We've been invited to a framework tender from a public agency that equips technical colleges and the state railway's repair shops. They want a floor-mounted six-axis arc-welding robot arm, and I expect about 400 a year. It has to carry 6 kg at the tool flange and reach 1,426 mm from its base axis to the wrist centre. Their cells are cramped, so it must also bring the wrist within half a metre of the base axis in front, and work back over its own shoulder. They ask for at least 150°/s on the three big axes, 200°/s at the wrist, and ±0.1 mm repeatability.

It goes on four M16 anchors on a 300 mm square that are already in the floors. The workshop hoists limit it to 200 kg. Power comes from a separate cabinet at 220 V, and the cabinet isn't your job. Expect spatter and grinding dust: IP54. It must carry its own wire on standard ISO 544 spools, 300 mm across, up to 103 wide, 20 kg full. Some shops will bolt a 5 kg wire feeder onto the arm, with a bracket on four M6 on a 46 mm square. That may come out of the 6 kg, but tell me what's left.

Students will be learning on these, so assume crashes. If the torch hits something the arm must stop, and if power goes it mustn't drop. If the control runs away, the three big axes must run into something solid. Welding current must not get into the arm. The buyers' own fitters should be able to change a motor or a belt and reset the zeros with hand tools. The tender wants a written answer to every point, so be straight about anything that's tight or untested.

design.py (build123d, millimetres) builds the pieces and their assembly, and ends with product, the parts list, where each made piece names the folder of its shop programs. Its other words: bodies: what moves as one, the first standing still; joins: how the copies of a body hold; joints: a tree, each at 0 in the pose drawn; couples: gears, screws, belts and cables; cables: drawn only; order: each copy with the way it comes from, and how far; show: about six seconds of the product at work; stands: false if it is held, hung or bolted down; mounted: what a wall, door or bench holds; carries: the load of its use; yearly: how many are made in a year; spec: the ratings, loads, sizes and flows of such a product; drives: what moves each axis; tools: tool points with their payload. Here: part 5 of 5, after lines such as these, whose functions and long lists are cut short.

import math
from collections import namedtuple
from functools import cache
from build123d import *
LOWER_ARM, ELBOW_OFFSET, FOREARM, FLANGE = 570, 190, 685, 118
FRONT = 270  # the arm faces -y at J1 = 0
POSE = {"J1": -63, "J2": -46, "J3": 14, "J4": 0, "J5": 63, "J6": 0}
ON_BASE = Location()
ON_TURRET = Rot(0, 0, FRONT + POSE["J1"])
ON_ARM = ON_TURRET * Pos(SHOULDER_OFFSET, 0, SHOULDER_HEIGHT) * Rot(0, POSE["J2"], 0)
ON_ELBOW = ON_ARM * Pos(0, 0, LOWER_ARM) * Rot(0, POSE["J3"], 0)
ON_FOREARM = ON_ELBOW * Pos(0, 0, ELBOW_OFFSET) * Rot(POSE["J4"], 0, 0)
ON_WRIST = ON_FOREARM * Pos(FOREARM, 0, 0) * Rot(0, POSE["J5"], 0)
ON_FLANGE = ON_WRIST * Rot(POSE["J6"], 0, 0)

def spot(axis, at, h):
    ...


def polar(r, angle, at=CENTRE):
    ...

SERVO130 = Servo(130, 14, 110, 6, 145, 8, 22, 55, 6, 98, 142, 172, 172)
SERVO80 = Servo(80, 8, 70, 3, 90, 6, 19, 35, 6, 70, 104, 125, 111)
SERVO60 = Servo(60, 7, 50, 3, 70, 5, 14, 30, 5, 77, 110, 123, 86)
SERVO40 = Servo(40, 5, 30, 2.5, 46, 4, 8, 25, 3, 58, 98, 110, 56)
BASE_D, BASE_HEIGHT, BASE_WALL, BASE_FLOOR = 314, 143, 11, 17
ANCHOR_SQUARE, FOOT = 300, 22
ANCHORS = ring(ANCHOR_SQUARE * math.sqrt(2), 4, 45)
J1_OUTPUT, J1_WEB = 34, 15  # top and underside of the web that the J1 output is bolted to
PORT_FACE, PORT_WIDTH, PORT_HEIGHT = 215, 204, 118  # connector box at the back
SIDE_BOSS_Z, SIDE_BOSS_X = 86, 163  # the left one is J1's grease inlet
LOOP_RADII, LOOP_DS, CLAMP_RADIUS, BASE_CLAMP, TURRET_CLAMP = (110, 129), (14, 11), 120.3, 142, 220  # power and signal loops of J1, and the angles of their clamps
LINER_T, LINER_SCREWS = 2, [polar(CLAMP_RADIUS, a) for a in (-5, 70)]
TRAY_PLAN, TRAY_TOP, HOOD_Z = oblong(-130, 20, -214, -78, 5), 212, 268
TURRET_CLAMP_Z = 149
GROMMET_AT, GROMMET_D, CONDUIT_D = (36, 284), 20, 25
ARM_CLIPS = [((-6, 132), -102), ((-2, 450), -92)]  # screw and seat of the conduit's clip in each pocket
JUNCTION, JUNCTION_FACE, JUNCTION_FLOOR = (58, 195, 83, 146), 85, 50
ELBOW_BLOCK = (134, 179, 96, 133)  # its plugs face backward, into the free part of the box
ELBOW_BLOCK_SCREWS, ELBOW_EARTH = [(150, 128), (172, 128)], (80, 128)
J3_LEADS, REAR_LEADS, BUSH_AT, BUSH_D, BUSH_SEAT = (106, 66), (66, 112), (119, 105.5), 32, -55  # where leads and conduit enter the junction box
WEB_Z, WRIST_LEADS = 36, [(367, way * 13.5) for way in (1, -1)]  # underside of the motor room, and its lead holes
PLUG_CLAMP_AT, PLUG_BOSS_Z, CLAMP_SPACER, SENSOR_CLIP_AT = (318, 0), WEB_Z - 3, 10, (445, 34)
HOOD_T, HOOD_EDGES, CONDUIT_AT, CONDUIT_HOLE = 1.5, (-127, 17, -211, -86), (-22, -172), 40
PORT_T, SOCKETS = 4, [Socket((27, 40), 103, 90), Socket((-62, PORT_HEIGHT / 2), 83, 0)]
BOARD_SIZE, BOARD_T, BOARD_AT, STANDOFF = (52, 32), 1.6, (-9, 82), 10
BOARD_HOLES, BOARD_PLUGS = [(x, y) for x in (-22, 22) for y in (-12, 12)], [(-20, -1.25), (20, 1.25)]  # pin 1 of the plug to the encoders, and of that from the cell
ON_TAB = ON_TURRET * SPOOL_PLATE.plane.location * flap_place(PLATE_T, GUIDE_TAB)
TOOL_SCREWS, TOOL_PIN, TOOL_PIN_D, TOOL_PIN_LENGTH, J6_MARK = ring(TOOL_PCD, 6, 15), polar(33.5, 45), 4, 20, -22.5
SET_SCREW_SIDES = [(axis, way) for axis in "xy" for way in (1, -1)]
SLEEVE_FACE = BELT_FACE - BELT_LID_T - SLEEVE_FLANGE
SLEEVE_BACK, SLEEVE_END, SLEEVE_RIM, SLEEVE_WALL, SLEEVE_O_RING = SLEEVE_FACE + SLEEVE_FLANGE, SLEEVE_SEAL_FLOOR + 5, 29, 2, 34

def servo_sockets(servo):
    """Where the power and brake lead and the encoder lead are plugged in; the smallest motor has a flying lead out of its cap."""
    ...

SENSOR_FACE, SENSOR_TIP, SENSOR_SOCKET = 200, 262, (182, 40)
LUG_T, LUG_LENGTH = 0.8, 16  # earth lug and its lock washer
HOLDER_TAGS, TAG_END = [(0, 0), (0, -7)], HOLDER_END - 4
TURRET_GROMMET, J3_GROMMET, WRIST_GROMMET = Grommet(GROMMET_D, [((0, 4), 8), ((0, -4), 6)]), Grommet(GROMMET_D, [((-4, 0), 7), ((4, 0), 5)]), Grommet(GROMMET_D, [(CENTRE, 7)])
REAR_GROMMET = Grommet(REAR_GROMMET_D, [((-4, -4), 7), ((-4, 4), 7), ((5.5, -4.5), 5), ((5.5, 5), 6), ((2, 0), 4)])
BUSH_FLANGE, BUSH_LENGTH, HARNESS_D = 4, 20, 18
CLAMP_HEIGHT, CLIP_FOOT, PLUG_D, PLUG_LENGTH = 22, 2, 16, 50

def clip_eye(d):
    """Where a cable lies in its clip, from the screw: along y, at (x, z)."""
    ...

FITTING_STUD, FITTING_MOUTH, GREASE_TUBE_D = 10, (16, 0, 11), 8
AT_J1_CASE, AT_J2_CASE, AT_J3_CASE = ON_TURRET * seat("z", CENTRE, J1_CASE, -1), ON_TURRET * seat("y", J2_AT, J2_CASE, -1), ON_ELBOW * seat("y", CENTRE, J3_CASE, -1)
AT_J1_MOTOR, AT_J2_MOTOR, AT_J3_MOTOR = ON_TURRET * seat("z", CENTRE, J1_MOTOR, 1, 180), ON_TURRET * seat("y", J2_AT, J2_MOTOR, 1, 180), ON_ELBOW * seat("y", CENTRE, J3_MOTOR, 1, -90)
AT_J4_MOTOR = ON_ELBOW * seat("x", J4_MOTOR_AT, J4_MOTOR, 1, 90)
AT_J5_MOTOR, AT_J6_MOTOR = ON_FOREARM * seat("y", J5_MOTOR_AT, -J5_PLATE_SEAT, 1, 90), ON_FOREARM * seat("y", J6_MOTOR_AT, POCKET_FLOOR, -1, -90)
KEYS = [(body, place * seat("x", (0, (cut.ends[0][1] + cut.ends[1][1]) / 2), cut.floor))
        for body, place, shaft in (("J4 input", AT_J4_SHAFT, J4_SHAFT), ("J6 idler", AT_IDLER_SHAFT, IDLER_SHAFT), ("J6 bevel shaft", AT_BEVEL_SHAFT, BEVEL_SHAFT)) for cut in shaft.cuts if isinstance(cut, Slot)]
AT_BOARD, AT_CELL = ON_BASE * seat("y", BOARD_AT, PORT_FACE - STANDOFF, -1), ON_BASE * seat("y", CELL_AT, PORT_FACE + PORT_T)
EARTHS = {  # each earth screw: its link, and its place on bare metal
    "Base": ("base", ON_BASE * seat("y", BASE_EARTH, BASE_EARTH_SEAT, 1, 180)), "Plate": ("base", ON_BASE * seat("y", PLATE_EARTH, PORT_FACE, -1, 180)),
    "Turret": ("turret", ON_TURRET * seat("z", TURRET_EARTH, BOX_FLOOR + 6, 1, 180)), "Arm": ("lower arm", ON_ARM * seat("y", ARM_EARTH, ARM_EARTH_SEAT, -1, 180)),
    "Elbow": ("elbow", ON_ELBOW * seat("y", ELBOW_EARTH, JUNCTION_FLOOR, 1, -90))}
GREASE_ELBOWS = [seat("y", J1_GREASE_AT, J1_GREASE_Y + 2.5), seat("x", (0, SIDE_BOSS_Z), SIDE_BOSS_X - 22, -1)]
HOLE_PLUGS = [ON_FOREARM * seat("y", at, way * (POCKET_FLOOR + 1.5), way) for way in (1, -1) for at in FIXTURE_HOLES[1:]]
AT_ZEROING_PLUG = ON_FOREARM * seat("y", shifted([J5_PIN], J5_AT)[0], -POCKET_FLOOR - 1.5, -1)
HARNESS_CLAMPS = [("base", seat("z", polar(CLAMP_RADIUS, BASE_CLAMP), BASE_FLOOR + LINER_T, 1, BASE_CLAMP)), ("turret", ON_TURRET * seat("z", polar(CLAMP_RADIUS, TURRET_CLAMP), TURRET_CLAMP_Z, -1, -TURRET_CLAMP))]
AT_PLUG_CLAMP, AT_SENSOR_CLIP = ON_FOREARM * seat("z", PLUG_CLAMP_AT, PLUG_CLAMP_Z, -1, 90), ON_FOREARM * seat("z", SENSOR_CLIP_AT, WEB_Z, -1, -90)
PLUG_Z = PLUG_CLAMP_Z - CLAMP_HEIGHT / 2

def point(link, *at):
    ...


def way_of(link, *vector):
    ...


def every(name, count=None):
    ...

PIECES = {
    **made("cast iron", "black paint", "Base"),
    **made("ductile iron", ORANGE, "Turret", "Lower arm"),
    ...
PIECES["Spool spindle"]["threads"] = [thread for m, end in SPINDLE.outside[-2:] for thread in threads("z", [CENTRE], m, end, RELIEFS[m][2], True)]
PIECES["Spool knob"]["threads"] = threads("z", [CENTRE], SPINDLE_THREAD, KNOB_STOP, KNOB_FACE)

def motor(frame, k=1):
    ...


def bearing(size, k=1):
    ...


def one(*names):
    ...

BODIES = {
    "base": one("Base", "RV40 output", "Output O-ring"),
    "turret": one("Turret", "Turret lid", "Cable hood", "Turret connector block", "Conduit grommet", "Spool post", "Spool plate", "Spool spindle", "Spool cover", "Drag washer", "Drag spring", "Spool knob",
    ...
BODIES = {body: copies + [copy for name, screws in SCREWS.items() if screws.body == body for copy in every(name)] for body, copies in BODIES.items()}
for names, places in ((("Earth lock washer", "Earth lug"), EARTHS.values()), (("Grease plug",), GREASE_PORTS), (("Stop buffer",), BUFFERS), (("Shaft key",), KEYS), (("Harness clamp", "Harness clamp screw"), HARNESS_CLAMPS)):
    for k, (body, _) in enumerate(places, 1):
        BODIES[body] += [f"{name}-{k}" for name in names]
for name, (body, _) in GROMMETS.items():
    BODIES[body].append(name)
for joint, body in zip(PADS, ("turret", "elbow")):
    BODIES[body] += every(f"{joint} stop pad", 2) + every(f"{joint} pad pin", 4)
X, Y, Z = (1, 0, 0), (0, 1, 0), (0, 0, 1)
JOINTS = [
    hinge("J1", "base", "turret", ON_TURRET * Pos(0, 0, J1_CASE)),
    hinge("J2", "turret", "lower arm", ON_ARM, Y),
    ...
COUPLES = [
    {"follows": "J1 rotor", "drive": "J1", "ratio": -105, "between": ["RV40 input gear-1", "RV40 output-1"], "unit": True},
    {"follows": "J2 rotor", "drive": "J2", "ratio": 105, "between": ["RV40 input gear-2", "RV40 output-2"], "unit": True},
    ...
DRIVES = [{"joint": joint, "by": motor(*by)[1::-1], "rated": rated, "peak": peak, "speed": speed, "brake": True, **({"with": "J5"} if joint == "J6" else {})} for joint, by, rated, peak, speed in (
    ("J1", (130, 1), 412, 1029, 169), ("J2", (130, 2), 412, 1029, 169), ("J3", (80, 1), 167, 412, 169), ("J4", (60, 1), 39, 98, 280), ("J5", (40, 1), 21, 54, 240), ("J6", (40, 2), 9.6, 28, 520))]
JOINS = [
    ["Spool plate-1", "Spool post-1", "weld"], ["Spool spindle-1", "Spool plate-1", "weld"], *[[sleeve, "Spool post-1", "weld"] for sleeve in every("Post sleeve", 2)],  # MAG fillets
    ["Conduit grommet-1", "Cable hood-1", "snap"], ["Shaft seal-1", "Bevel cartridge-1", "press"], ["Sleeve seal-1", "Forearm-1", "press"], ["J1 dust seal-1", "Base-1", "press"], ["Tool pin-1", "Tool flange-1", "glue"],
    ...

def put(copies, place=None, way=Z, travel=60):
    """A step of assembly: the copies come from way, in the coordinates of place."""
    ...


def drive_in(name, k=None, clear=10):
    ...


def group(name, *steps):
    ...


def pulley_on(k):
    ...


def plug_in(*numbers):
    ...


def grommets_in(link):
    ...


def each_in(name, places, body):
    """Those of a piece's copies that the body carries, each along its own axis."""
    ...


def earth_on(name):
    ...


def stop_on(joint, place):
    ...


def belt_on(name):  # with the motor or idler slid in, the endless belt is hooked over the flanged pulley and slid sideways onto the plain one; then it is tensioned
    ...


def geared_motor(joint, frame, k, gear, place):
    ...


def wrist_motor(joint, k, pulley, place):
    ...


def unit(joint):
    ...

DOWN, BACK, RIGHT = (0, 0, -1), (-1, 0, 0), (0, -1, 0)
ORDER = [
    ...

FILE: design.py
    put("Harness liner-1", ON_BASE, Z, 140), drive_in("Liner screw"), *[put(f"Grease elbow-{k}", place, Z, 15) for k, place in enumerate(GREASE_ELBOWS, 1)],
    *each_in("Harness clamp", HARNESS_CLAMPS, "base"), drive_in("Harness clamp screw", 1), put("J1 dust seal-1", ON_BASE, Z, 20),
    group("turret", put("Turret-1"), put("RV40 O-ring-1", AT_J1_CASE, Z, 40), put(["RV40 case-1", "RV40 output-1"], AT_J1_CASE), drive_in("J1 case screw"), *plug_in(1, 2), *earth_on("Turret"),
          *each_in("Harness clamp", HARNESS_CLAMPS, "turret"), drive_in("Harness clamp screw", 2)),
    put("Output O-ring-1", ON_BASE, Z, 130), put("@turret", ON_BASE, Z, 140), drive_in("J1 output screw", clear=30),
    *[{"put": [f"Anchor {part}-{k}"], "path": [[0, 0, 35], [round(x), round(y), 0]]} for part in ("washer", "bolt") for k, (x, y) in enumerate(ANCHORS, 1)],  # the sole stays free until the J1 output screws are in
    put("Servo 130 O-ring-1", ON_TURRET, Z, 60), geared_motor("J1", 130, 1, "RV40", AT_J1_MOTOR),
    {"put": ["@J1 motor"], "path": [[0, 0, 96], way_of(ON_TURRET, -26, 0, 0), [0, 0, 440]]}, drive_in("J1 motor screw"),
    put("RV40 O-ring-2", AT_J2_CASE, Z, 80), put(["RV40 case-2", "RV40 output-2"], AT_J2_CASE, Z, 90), drive_in("J2 case screw"), *plug_in(3),
    put("Servo 130 O-ring-2", AT_J2_MOTOR, Z, 120), geared_motor("J2", 130, 2, "RV40", AT_J2_MOTOR), put("@J2 motor", AT_J2_MOTOR, Z, 220), drive_in("J2 motor screw"),
    put("Turret connector block-1", ON_TURRET, Z, 130), drive_in("Turret block screw"), *grommets_in("turret"), put("Lid seal-1", ON_TURRET, Z, 15), put("Hood seal-1", ON_TURRET, Z, 15),
    {"put": ["Turret lid-1"], "path": [[0, 0, 12], way_of(ON_TURRET, -60, 0, 0), [0, 0, 300]]}, drive_in("Turret lid screw"),
    put("Cable hood-1", ON_TURRET, Z, 80), drive_in("Hood screw"), put("Conduit grommet-1", ON_TURRET, Z, 30), *stop_on("J2", AT_J2_CASE),
    group("lower arm", put("Lower arm-1"), put(["Output O-ring-2", "Output O-ring-3"], ON_ARM, Y, 40), drive_in("Arm boss screw")),  # grease keeps the O-rings in their steps
    put("@lower arm", ON_ARM, RIGHT, 60), drive_in("J2 output screw", clear=45), *plug_in(4, 5), put(every("Conduit clip", 2), ON_ARM, RIGHT, 45), drive_in("Conduit clip screw", clear=35), *earth_on("Arm"),
    group("elbow", put("Elbow-1"), put("RV20 O-ring-1", AT_J3_CASE), put(["RV20 case-1", "RV20 output-1"], AT_J3_CASE, Z, 80), drive_in("J3 case screw"), *plug_in(6),
          *stop_on("J3", AT_J3_CASE), put("Servo 80 O-ring-1", AT_J3_MOTOR), geared_motor("J3", 80, 1, "RV20", AT_J3_MOTOR), put("@J3 motor", AT_J3_MOTOR, Z, 160), drive_in("J3 motor screw"),
          put(unit("J4"), ON_ELBOW, X, 70), drive_in("J4 unit screw", clear=20),
          group("J4 shaft", put("J4 shaft-1"), put(bearing("6810"), ON_ELBOW, X, 110), *each_in("Shaft key", KEYS, "J4 input"), put("J4 shaft pulley-1", ON_ELBOW, BACK, 30), drive_in("J4 shaft set screw")),
          put("@J4 shaft", ON_ELBOW, BACK, 140), drive_in("J4 shaft screw", clear=125),
          group("J4 motor", put(motor(60)), put("J4 motor pulley-1", ON_ELBOW, BACK, 30), drive_in("J4 motor set screw")),
          put("Nut plate-1", ON_ELBOW, BACK, 40), put("@J4 motor", ON_ELBOW, X, 180), drive_in("J4 motor screw"), belt_on("J4 belt"),
          put("Belt lid gasket-1", ON_ELBOW, BACK, 20), put("Belt lid-1", ON_ELBOW, BACK, 20), drive_in("Belt lid screw"),
          group("sleeve", put("Cable sleeve-1"), put("Sleeve O-ring-1", ON_ELBOW, X, 210)), put("@sleeve", ON_ELBOW, BACK, 215), drive_in("Sleeve screw"),
          put("Elbow connector block-1", ON_ELBOW, Y, 50), drive_in("Elbow block screw"), *earth_on("Elbow"), *grommets_in("elbow"), put("Conduit bush-1", ON_ELBOW, RIGHT, 30), drive_in("Conduit bush screw"),
          put("Junction gasket-1", ON_ELBOW, Y, 30), put("Junction lid-1", ON_ELBOW, Y, 30), drive_in("Junction lid screw")),
    put("@elbow", ON_ELBOW, Y, 60), drive_in("J3 output screw", clear=40),
    group("forearm", put("Forearm-1"), put("Sleeve seal-1", ON_FOREARM, BACK, 20)), put("@forearm", ON_FOREARM, X, 40), drive_in("J4 output screw"), *[put(f"Hole plug-{k}", place, Z, 25) for k, place in enumerate(HOLE_PLUGS, 1)],
    group("wrist", put("Wrist body-1"), *plug_in(7, 8), put("Cartridge O-ring-1", ON_WRIST, Y, 20), put("J6 unit O-ring-1", ON_WRIST, X, 20)),
    put("@wrist", ON_FOREARM, X, 140), put(unit("J5"), ON_FOREARM, RIGHT), drive_in("J5 unit screw"), drive_in("J5 output screw", clear=135),
    group("cartridge", put("Bevel cartridge-1"), put(bearing("6900", 1), ON_WRIST, RIGHT, 20), put(bearing("6900", 2), ON_WRIST, Y, 25), put("Bevel shaft-1", ON_WRIST, Y, 80), put("Shaft seal-1", ON_WRIST, Y, 40),
          *each_in("Shaft key", KEYS, "J6 bevel shaft"), put("Mitre gear-1", ON_WRIST, RIGHT, 30), drive_in("Gear set screw", 1), *pulley_on(6)),
    put("@cartridge", ON_WRIST, Y, 90), drive_in("Cartridge screw", clear=20), put(bearing("6813"), ON_WRIST, Y, 45), put("Bearing retainer-1", ON_WRIST, Y, 35), drive_in("Bearing ring screw"),
    group("J6 unit", put(unit("J6")), put("Mitre gear-2", ON_WRIST, BACK, 30), drive_in("Gear set screw", 2)), put("@J6 unit", ON_WRIST, X, 80), drive_in("J6 unit screw", clear=20),
    *wrist_motor("J5", 1, 1, AT_J5_MOTOR), *pulley_on(4), belt_on("J5 belt"), put("Zeroing plug-1", AT_ZEROING_PLUG, Z, 35),
    # The first bearing is pressed onto the shaft by its inner ring, then into the seat by its outer ring; the second by both rings at once, with the shaft's collar and the seat on the anvil
    group("idler shaft", put("Idler shaft-1"), put(bearing("688", 1), ON_FOREARM, Y)),
    group("idler", put("Idler seat-1"), put("@idler shaft", ON_FOREARM, RIGHT), put(bearing("688", 2), ON_FOREARM, Y, 35),
          *each_in("Shaft key", KEYS, "J6 idler"), *pulley_on(2), *pulley_on(3)),
    put("@idler", ON_FOREARM, Y, 50), drive_in("Idler screw", clear=20), *wrist_motor("J6", 2, 5, AT_J6_MOTOR),
    belt_on("J6 motor belt"), belt_on("J6 wrist belt"),
    *grommets_in("forearm"), put("Clamp spacer-1", AT_PLUG_CLAMP), group("plugs", put("Plug clamp-1"), put(every("Wrist motor plug", 2), ON_FOREARM, X, 40)), put("@plugs", AT_PLUG_CLAMP), drive_in("Plug clamp screw"),
    put("Lead clip-1", AT_SENSOR_CLIP), drive_in("Lead clip screw"), put("Cover gasket-1", ON_FOREARM, Y, 30), put("Cover gasket-2", ON_FOREARM, RIGHT, 30),
    put("Left cover-1", ON_FOREARM, Y, 30), drive_in("Left cover screw"), put("Right cover-1", ON_FOREARM, RIGHT, 30), drive_in("Right cover screw"),
    put("Tool flange-1", ON_FLANGE, X, 20), drive_in("Flange screw"), put("Tool pin-1", ON_FLANGE, X, 20), put("Insulating disc-1", ON_FLANGE, X, 20),
    put("Sensor adapter-1", ON_FLANGE, X, 20), put(every("Insulating bush", len(TOOL_SCREWS)), ON_FLANGE, X, 25), drive_in("Adapter screw", clear=20),
    put(one("Sensor body", "Sensor boot", "Sensor torch seat"), ON_FLANGE, X, 30), *[drive_in("Sensor set screw", k + 1) for k in range(len(SET_SCREW_SIDES))],
    group("connector plate", put("Connector plate-1"), put(one("Power socket", "Panel socket"), ON_BASE, Y, 30), drive_in("Socket screw", clear=30),
          put("Cell holder-1", AT_CELL), put("Cell holder nut-1", AT_CELL, DOWN), *earth_on("Plate"), put(every("Standoff", 4), ON_BASE, RIGHT, 25),
          put("Battery board-1", ON_BASE, RIGHT, 25), drive_in("Board screw")),
    *earth_on("Base"), put("Port gasket-1", ON_BASE, Y, 50), put("@connector plate", ON_BASE, Y, 50), drive_in("Connector plate screw"),
    put("Encoder cell-1", AT_CELL), put(one("Cell holder cap", "Cell holder contact"), AT_CELL, Z, 20),
    drive_in("Side plug", 1), drive_in("Side plug", 2),
    group("spool holder", put("Spool plate-1"), put("Spool post-1", ON_TURRET, RIGHT), put(every("Post sleeve", 2), ON_TURRET, RIGHT), put("Spool spindle-1", ON_TURRET, Y, 20), put("Wire guide-1", ON_TAB, DOWN, 35), drive_in("Guide screw"),
          put("Spool cover-1", ON_TURRET, Y, 140), drive_in("Spool cover screw"), put("Spool hub-1", ON_TURRET, Y, 130),
          *[put(copy, ON_TURRET, Y) for copy in one("Spool drive pin", "Drag washer", "Drag spring", "Drag nut washer", "Drag nut", "Spool knob", "Knob handle")]),
    put("@spool holder", ON_TURRET, Y, 80), put(every("Post washer", 2), ON_TURRET, Y, 20), drive_in("Post bolt"),
]

LINKS = {"base": ON_BASE, "turret": ON_TURRET, "lower arm": ON_ARM, "elbow": ON_ELBOW, "forearm": ON_FOREARM, "wrist": ON_WRIST, "flange": ON_FLANGE}


def cable(d, *stations, finish="black rubber"):
    """A cable through stations (link, point, direction), each in its link's frame."""
    return {"d": d, "finish": finish, "through": [[link, point(LINKS[link], *at), way_of(LINKS[link], *Vector(way).normalized())] for link, at, way in stations]}


# Supply, all from the cabinet through the two panel sockets:
#   motor power, 220 V three-phase from six drives behind the cabinet's breaker. Rated / peak current, wire and weakest contact:
#     J1 and J2 9 / 27 A, 1.5 mm2, 40 A; J3 4.5 / 13.5 A, 1 mm2, 16 A; J4 2.8 / 8.4 A, 0.5 mm2, 10 A; J5 and J6 1.1 / 3.3 A, 0.34 mm2, 5 A
#   earth: a 2.5 mm2 wire to a screw and serrated washer of its own on the base casting, the connector plate, turret, lower arm and elbow, and a core in each motor's lead; the forearm is earthed by its two motors, on bare seats; the torch mount is insulated
#   thermal protectors, 24 V 10 mA, a pair in each power lead, chained at the two blocks to one input of the controller
#   brakes, 24 V 3 A from the cabinet's brake relays, in the power leads; they close when a stop button or the collision sensor drops the drives' contactor
#   encoders, 5 V 1.2 A in all and a serial pair each, from the drives; the fused 3.6 V cell keeps their counts, and is changed through its holder's cap with the 5 V on
#   collision sensor, 24 V 20 mA, a break contact in the stop circuit
# Power socket -> power harness, signal socket -> signal harness, both rolling round J1 to the turret block. From there: two leads each to J1 and J2,
# and the arm harness in its conduit to the elbow block. From there: two leads each to J3 and J4, and through the J4 bore the sensor lead and a hybrid lead,
# its encoder pairs screened, to the plug of each wrist motor's flying lead.
# The bend of the J1 loop rolls half as far as the turret turns, and the conduit's loops swing; here each point is fixed to one link
def round_j1(link, r, angle, z, way, rise=0):
    return link, (*polar(r, angle), z), (*polar(1, angle + 90 * way), rise)


def lead_end(link, place, servo, k):
    """Into a motor's socket."""
    own = LINKS[link].inverse() * place
    return link, point(own, *servo_sockets(servo)[k]), way_of(own, *BACK)


def in_socket(k, x=0, z=0, way=RIGHT):
    """At the back of a panel socket."""
    return "base", (SOCKETS[k].at[0] + x, PORT_FACE - 14, SOCKETS[k].at[1] + z), way


def j1_loop(r):
    """From the base's clamp round J1 to the turret's clamp, and up into its box."""
    low, high, bend = BASE_FLOOR + LINER_T + CLAMP_HEIGHT / 2, TURRET_CLAMP_Z - CLAMP_HEIGHT / 2, 202
    return [*[round_j1("base", r, a, low, 1) for a in (BASE_CLAMP - 5, BASE_CLAMP + 5, bend)], ("base", (*polar(r, bend + 25), 77), Z),
            *[round_j1("turret", r, a, 124, -1) for a in (bend - FRONT - POSE["J1"], 310, 265)], *[round_j1("turret", r, TURRET_CLAMP + a, high, -1) for a in (5, -5)],
            ("turret", (-r - 1, -22, 169), (-0.1, 0.7, 0.7))]


def earth_wire(name, *stations):
    """It ends in the lug of that earth screw."""
    link, place = EARTHS[name]
    own = LINKS[link].inverse() * place
    return cable(3, *stations, (link, point(own, 0, LUG_LENGTH, LUG_T + 2.4), way_of(own, *RIGHT)), finish="green and yellow plastic")


def at_board(k, pin, way):
    """At a pin of one of the battery board's plugs."""
    x, z = BOARD_PLUGS[k]
    return "base", point(AT_BOARD, x, z - math.copysign(2.5 * pin, z), BOARD_T), way


def in_clip(k):
    (x, z), y = ARM_CLIPS[k]
    return [("lower arm", (x - clip_eye(CONDUIT_D)[0], y - clip_eye(CONDUIT_D)[1], z + end), Z) for end in (-6, 6)]


# Ahead of the base's clamp both harnesses and the casting's earth wire hang in a bight, so that the connector plate comes out 50 mm with all of them connected
POWER_LOOP = [in_socket(0, 10, 0, (0.6, -1, 0)), ("base", (52, 152, 46), (-0.1, -1, 0.1)), ("base", (36, 116, 48), (-1, -1, 0)), *j1_loop(LOOP_RADII[0])]
SIGNAL_LOOP = [in_socket(1, 0, 25, (0.5, -1, 0)), ("base", (-21, 145, 73), (0.25, -0.8, -0.55)), ("base", (-28, 119, 48), (-0.6, -0.5, -0.65)), *j1_loop(LOOP_RADII[1])]
HOOD_EXIT, BUSH_ENTRY, HARNESS_END = ("turret", (*CONDUIT_AT, HOOD_Z - 1), (0.2, -0.2, 1)), ("elbow", spot("y", BUSH_AT, BUSH_SEAT - BUSH_FLANGE), Y), ("elbow", (108, 28, BUSH_AT[1]), Y)
# The conduit bows out beside J2 and J3: 430 and 360 mm between its grips, of which the ends of the ranges take 415 and 350
J2_BOW = [("turret", (12, -208, 328), (0.7, -0.45, 0.55)), ("turret", (131, -208, 388), (0.55, 0.5, 0.65)), ("lower arm", (6, -147, 27), (-0.05, 0.6, 0.8))]
ARM_BRANCH = [J2_BOW[-1], ("lower arm", (2, -134, 48), (-0.3, 0.45, 0.85))]
J3_BOW = [("lower arm", (-10, -142, 525), (0.3, -0.7, 0.6)), ("elbow", (25, -187, 9), (0.45, -0.3, 0.85)), ("elbow", (95, -144, 94), (0.5, 0.8, 0.3))]
IN_TURRET = [("turret", (-155, 26, 220), RIGHT), ("turret", (-104, -46, 216), (0.8, -0.7, -0.1)), ("turret", (-50, -122, 206), (0.45, -0.9, 0))]
IN_CONDUIT = [HOOD_EXIT, *J2_BOW, *in_clip(0), ("lower arm", (-28, -107, 290), Z), *in_clip(1), *J3_BOW, ("elbow", spot("y", BUSH_AT, BUSH_SEAT - BUSH_LENGTH), Y), BUSH_ENTRY]
ARM_HARNESS = [  # its power and signal bundles from block to block, their sleeve in the two boxes, and the conduit
    *[cable(8, *IN_TURRET, *IN_CONDUIT, ("elbow", (*HARNESS_END[1][:2], BUSH_AT[1] + dz), Y), ("elbow", (ELBOW_BLOCK[0], JUNCTION_FLOOR + 5, BUSH_AT[1] + dz), X)) for dz in (-4.5, 4.5)],
    cable(HARNESS_D, *IN_TURRET, HOOD_EXIT), cable(HARNESS_D, BUSH_ENTRY, HARNESS_END), cable(CONDUIT_D, *IN_CONDUIT),
]


def out_of_box(k):
    """From the elbow's block through a hole of the rear grommet."""
    (u, v), _ = REAR_GROMMET.leads[k]
    return [("elbow", (x, REAR_LEADS[0] + u, REAR_LEADS[1] - v + rise), BACK) for x, rise in ((ELBOW_BLOCK[0], 12), (76, 0), (50, 0))]


def through_j4(y, z):
    return [("elbow", (x, y, ELBOW_OFFSET + z), X) for x in (SLEEVE_FACE, 60)] + [("forearm", (SLEEVE_END + 4, y, z), X)]


def wrist_leads(k, place):
    """From the elbow's block to a wrist motor's plug, and the motor's own lead from there."""
    (x, y), side, cap = WRIST_LEADS[k], 1 - 2 * k, point(ON_FOREARM.inverse() * place, *servo_sockets(SERVO40)[0])
    plug = [("forearm", (PLUG_CLAMP_AT[0] + way * PLUG_LENGTH / 2, y, PLUG_Z), X) for way in (-1, 1)]
    return [cable(7, *out_of_box(k), ("elbow", (-3 + 4 * side, 34 + 2 * side, 152), (0, -0.6, 0.8)), *through_j4(3.8 * side, 2), plug[0]),
            cable(7, plug[1], *[("forearm", (x, y, z), Z) for z in (WEB_Z - 2, WEB_Z + 7)], ("forearm", (x, side * 36, cap[2]), (0, side, 0)),
                  ("forearm", ((x + cap[0]) / 2, side * 58, cap[2]), (side, 0, 0)), ("forearm", cap, (0, -side, 0)))]


SPLICE = [("wrist", (x, 0, 59), X) for x in (76, 150)]  # where the sensor's own lead is spliced on, under a shrink sleeve
CABLES = [
    *[cable(d, *loop, ("turret", (x, 26, 196), (-0.5, 1, 0.4))) for d, loop, x in zip(LOOP_DS, (POWER_LOOP, SIGNAL_LOOP), (-140, -158))],
    *[cable(1.5, ("base", point(AT_CELL, *tag, TAG_END), RIGHT), ("base", (38, 154, 84 + 4 * pin), BACK), at_board(1, pin, Y)) for pin, tag in enumerate(HOLDER_TAGS)],  # cell to board
    cable(3, at_board(0, 0.5, RIGHT), ("base", (-42, 184, 70), (-1, 0, -0.9)), in_socket(1, 6, -2, Y)),  # board to the encoders' pairs
    earth_wire("Base", in_socket(0, 38, 10), ("base", (67, 149, 46), RIGHT), ("base", (71, 134, 61), Z), ("base", (75, 149, 76), Y)),
    earth_wire("Plate", in_socket(0, -38, 10), ("base", (10, 180, 56), X), ("base", (30, 200, 63), (0, 1, 0.1))),
    earth_wire("Turret", *POWER_LOOP, ("turret", (-106, 8, 184), (0.4, 1, 0.1))),  # inside the power harness as far as the box
    earth_wire("Arm", *IN_TURRET, HOOD_EXIT, *J2_BOW), cable(CONDUIT_D + 3, *ARM_BRANCH),  # its core leaves the conduit under a shrink boot
    earth_wire("Elbow", ("elbow", (ELBOW_BLOCK[0], JUNCTION_FLOOR + LUG_T + 2.4, ELBOW_EARTH[1]), BACK)),  # from its core in the arm harness
    *[cable(d, ("turret", (-131, 42 + 10 * k, 226), X), lead_end("turret", AT_J1_MOTOR, SERVO130, k)) for k, d in enumerate((8, 6))],
    *[cable(d, ("turret", (-131, 50, 196 + 12 * k), X), ("turret", (-70, 80 + 8 * k, 215), (1, 0.2, 0.3)), ("turret", (4, 76 + 3 * k, 262 + 8 * k), (0.8, 0, 0.55)),
            ("turret", (GROMMET_AT[0], 108, GROMMET_AT[1] - 4 + 8 * k), Y), ("turret", (GROMMET_AT[0], 122, GROMMET_AT[1] - 4 + 8 * k), Y), ("turret", (GROMMET_AT[0] - 2 + 4 * k, 160 - 12 * k, 320), Z),
            ("turret", (GROMMET_AT[0] + 2 * k, 150 - 6 * k, 378 + 24 * k), Z), lead_end("turret", AT_J2_MOTOR, SERVO130, 1 - k)) for k, d in enumerate((8, 6))],
    *ARM_HARNESS,

    cable(GREASE_TUBE_D, ("base", point(GREASE_ELBOWS[0], *FITTING_MOUTH), X), ("base", (88, 86, 44), (0.8, -0.4, 0.5)), ("base", point(GREASE_ELBOWS[1], *FITTING_MOUTH), RIGHT), finish="white plastic"),  # J1's grease tube, nylon
    *[cable(d, ("elbow", (ELBOW_BLOCK[0], J3_LEADS[1], 113 - 6 * k), BACK), ("elbow", (J3_LEADS[0] + u, J3_LEADS[1], 88), DOWN),
            ("elbow", (J3_LEADS[0] + u, J3_LEADS[1], 77), DOWN), ("elbow", (76, 70 + 18 * k, 52), BACK), ("elbow", (36, 62 + 34 * k, 72), (-0.7, 0, 0.5)),
            lead_end("elbow", AT_J3_MOTOR, SERVO80, k)) for k, ((u, _), d) in enumerate(J3_GROMMET.leads)],
    *[cable(REAR_GROMMET.leads[3 - k][1], *out_of_box(3 - k), ("elbow", (-4, 84 + 5 * k, 92 + 3 * k), (-1, 0.1, 0.3)), ("elbow", (-54, 92 + 6 * k, 168), Z), ("elbow", (30, 100 + 6 * k, 236), X), ("elbow", (125, 108 + 4 * k, 253 + 6 * k), X), lead_end("elbow", AT_J4_MOTOR, SERVO60, k)) for k in range(2)],
    *wrist_leads(0, AT_J5_MOTOR), *wrist_leads(1, AT_J6_MOTOR),
    # The sensor lead only twists at J4. From its clip under the motor room to the sensor nothing holds it: it slides over the wrist, and draws
    # what J5 and J6 take at the ends of their ranges (75 and 135 mm) from a fold of 290 mm between the prongs
    cable(4, *out_of_box(4), ("elbow", (11, 38, 150), (0, -0.65, 0.75)), *through_j4(0, -4.5), ("forearm", (318, 16, -8), (1, 0.25, 0)),
          *[("forearm", (SENSOR_CLIP_AT[0] + end, SENSOR_CLIP_AT[1] + clip_eye(4)[0], WEB_Z - clip_eye(4)[1]), X) for end in (-8, 8)],
          ("forearm", (580, 46, 4), X), ("forearm", (595, 46, 19), Z), ("forearm", (580, 46, 34), BACK), ("forearm", (495, 50, 42), BACK), ("forearm", (478, 52, 59), Z), ("forearm", (495, 54, 76), X),
          ("forearm", (590, 80, 76), (1, 0.1, -0.15)), ("forearm", (640, 76, 68), (1, -0.2, -0.05)), ("wrist", (-10, 44, 62), (1, -0.45, 0)), *SPLICE,
          ("flange", (170, 0, 59), (1, 0, -0.2)), ("flange", (SENSOR_SOCKET[0], 0, SENSOR_SOCKET[1]), DOWN)),
    cable(10, *SPLICE),
]

product = {
    "name": "Six-axis arc-welding robot, 6 kg",
    "yearly": 400,
    "pieces": PIECES,
    "bodies": BODIES,
    "joins": JOINS,
    "joints": JOINTS,
    "couples": COUPLES,
    "drives": DRIVES,
    "tools": [{"on": "Tool flange-1", "at": point(ON_FLANGE, FLANGE, 0, 0), "payload_kg": 6}],
    "cables": CABLES,
    "order": ORDER,
    "show": [
        {"move": {"J1": 35, "J2": 55, "J3": -5, "J5": -8}, "seconds": 1.3},
        {"move": {"J1": 35, "J2": 74, "J3": -2, "J4": 30, "J5": -22, "J6": -60}, "seconds": 0.8},
        {"move": {"J1": 63, "J2": 66, "J3": 10, "J4": 0, "J5": -30, "J6": 30}, "seconds": 1.1, "steady": True},
        {"move": {"J1": 91, "J2": 74, "J3": -2, "J4": -30, "J5": -22, "J6": 160}, "seconds": 1.1, "steady": True},
        {"move": {"J1": 0, "J2": 0, "J3": 0, "J4": 0, "J5": 0, "J6": 0}, "seconds": 1.7},
    ],
    "carries": [{"on": ["Tool flange-1"], "newtons": 60}, {"on": ["Spool hub-1"], "newtons": 200}],
    "stands": False,
    "mounted": ["Base-1", *every("Anchor bolt")],
    # IP54: lids and covers lie on gaskets or foam, leads in sealing grommets, J1 has a lip seal; the motor well drains into the base, and the base through its sole
    "spec": {"grams": 170000, "volts": 220, "ip": 54, "mates": [["Base-1", f"holes {ANCHOR_SQUARE}"]],
             "flows": [{"of": "grease", "bar": 0.3, "in": [SIDE_BOSS_X - 10, 0, SIDE_BOSS_Z], "out": [0, 0, J1_OUTPUT - 3], "bore": 5}]},
}
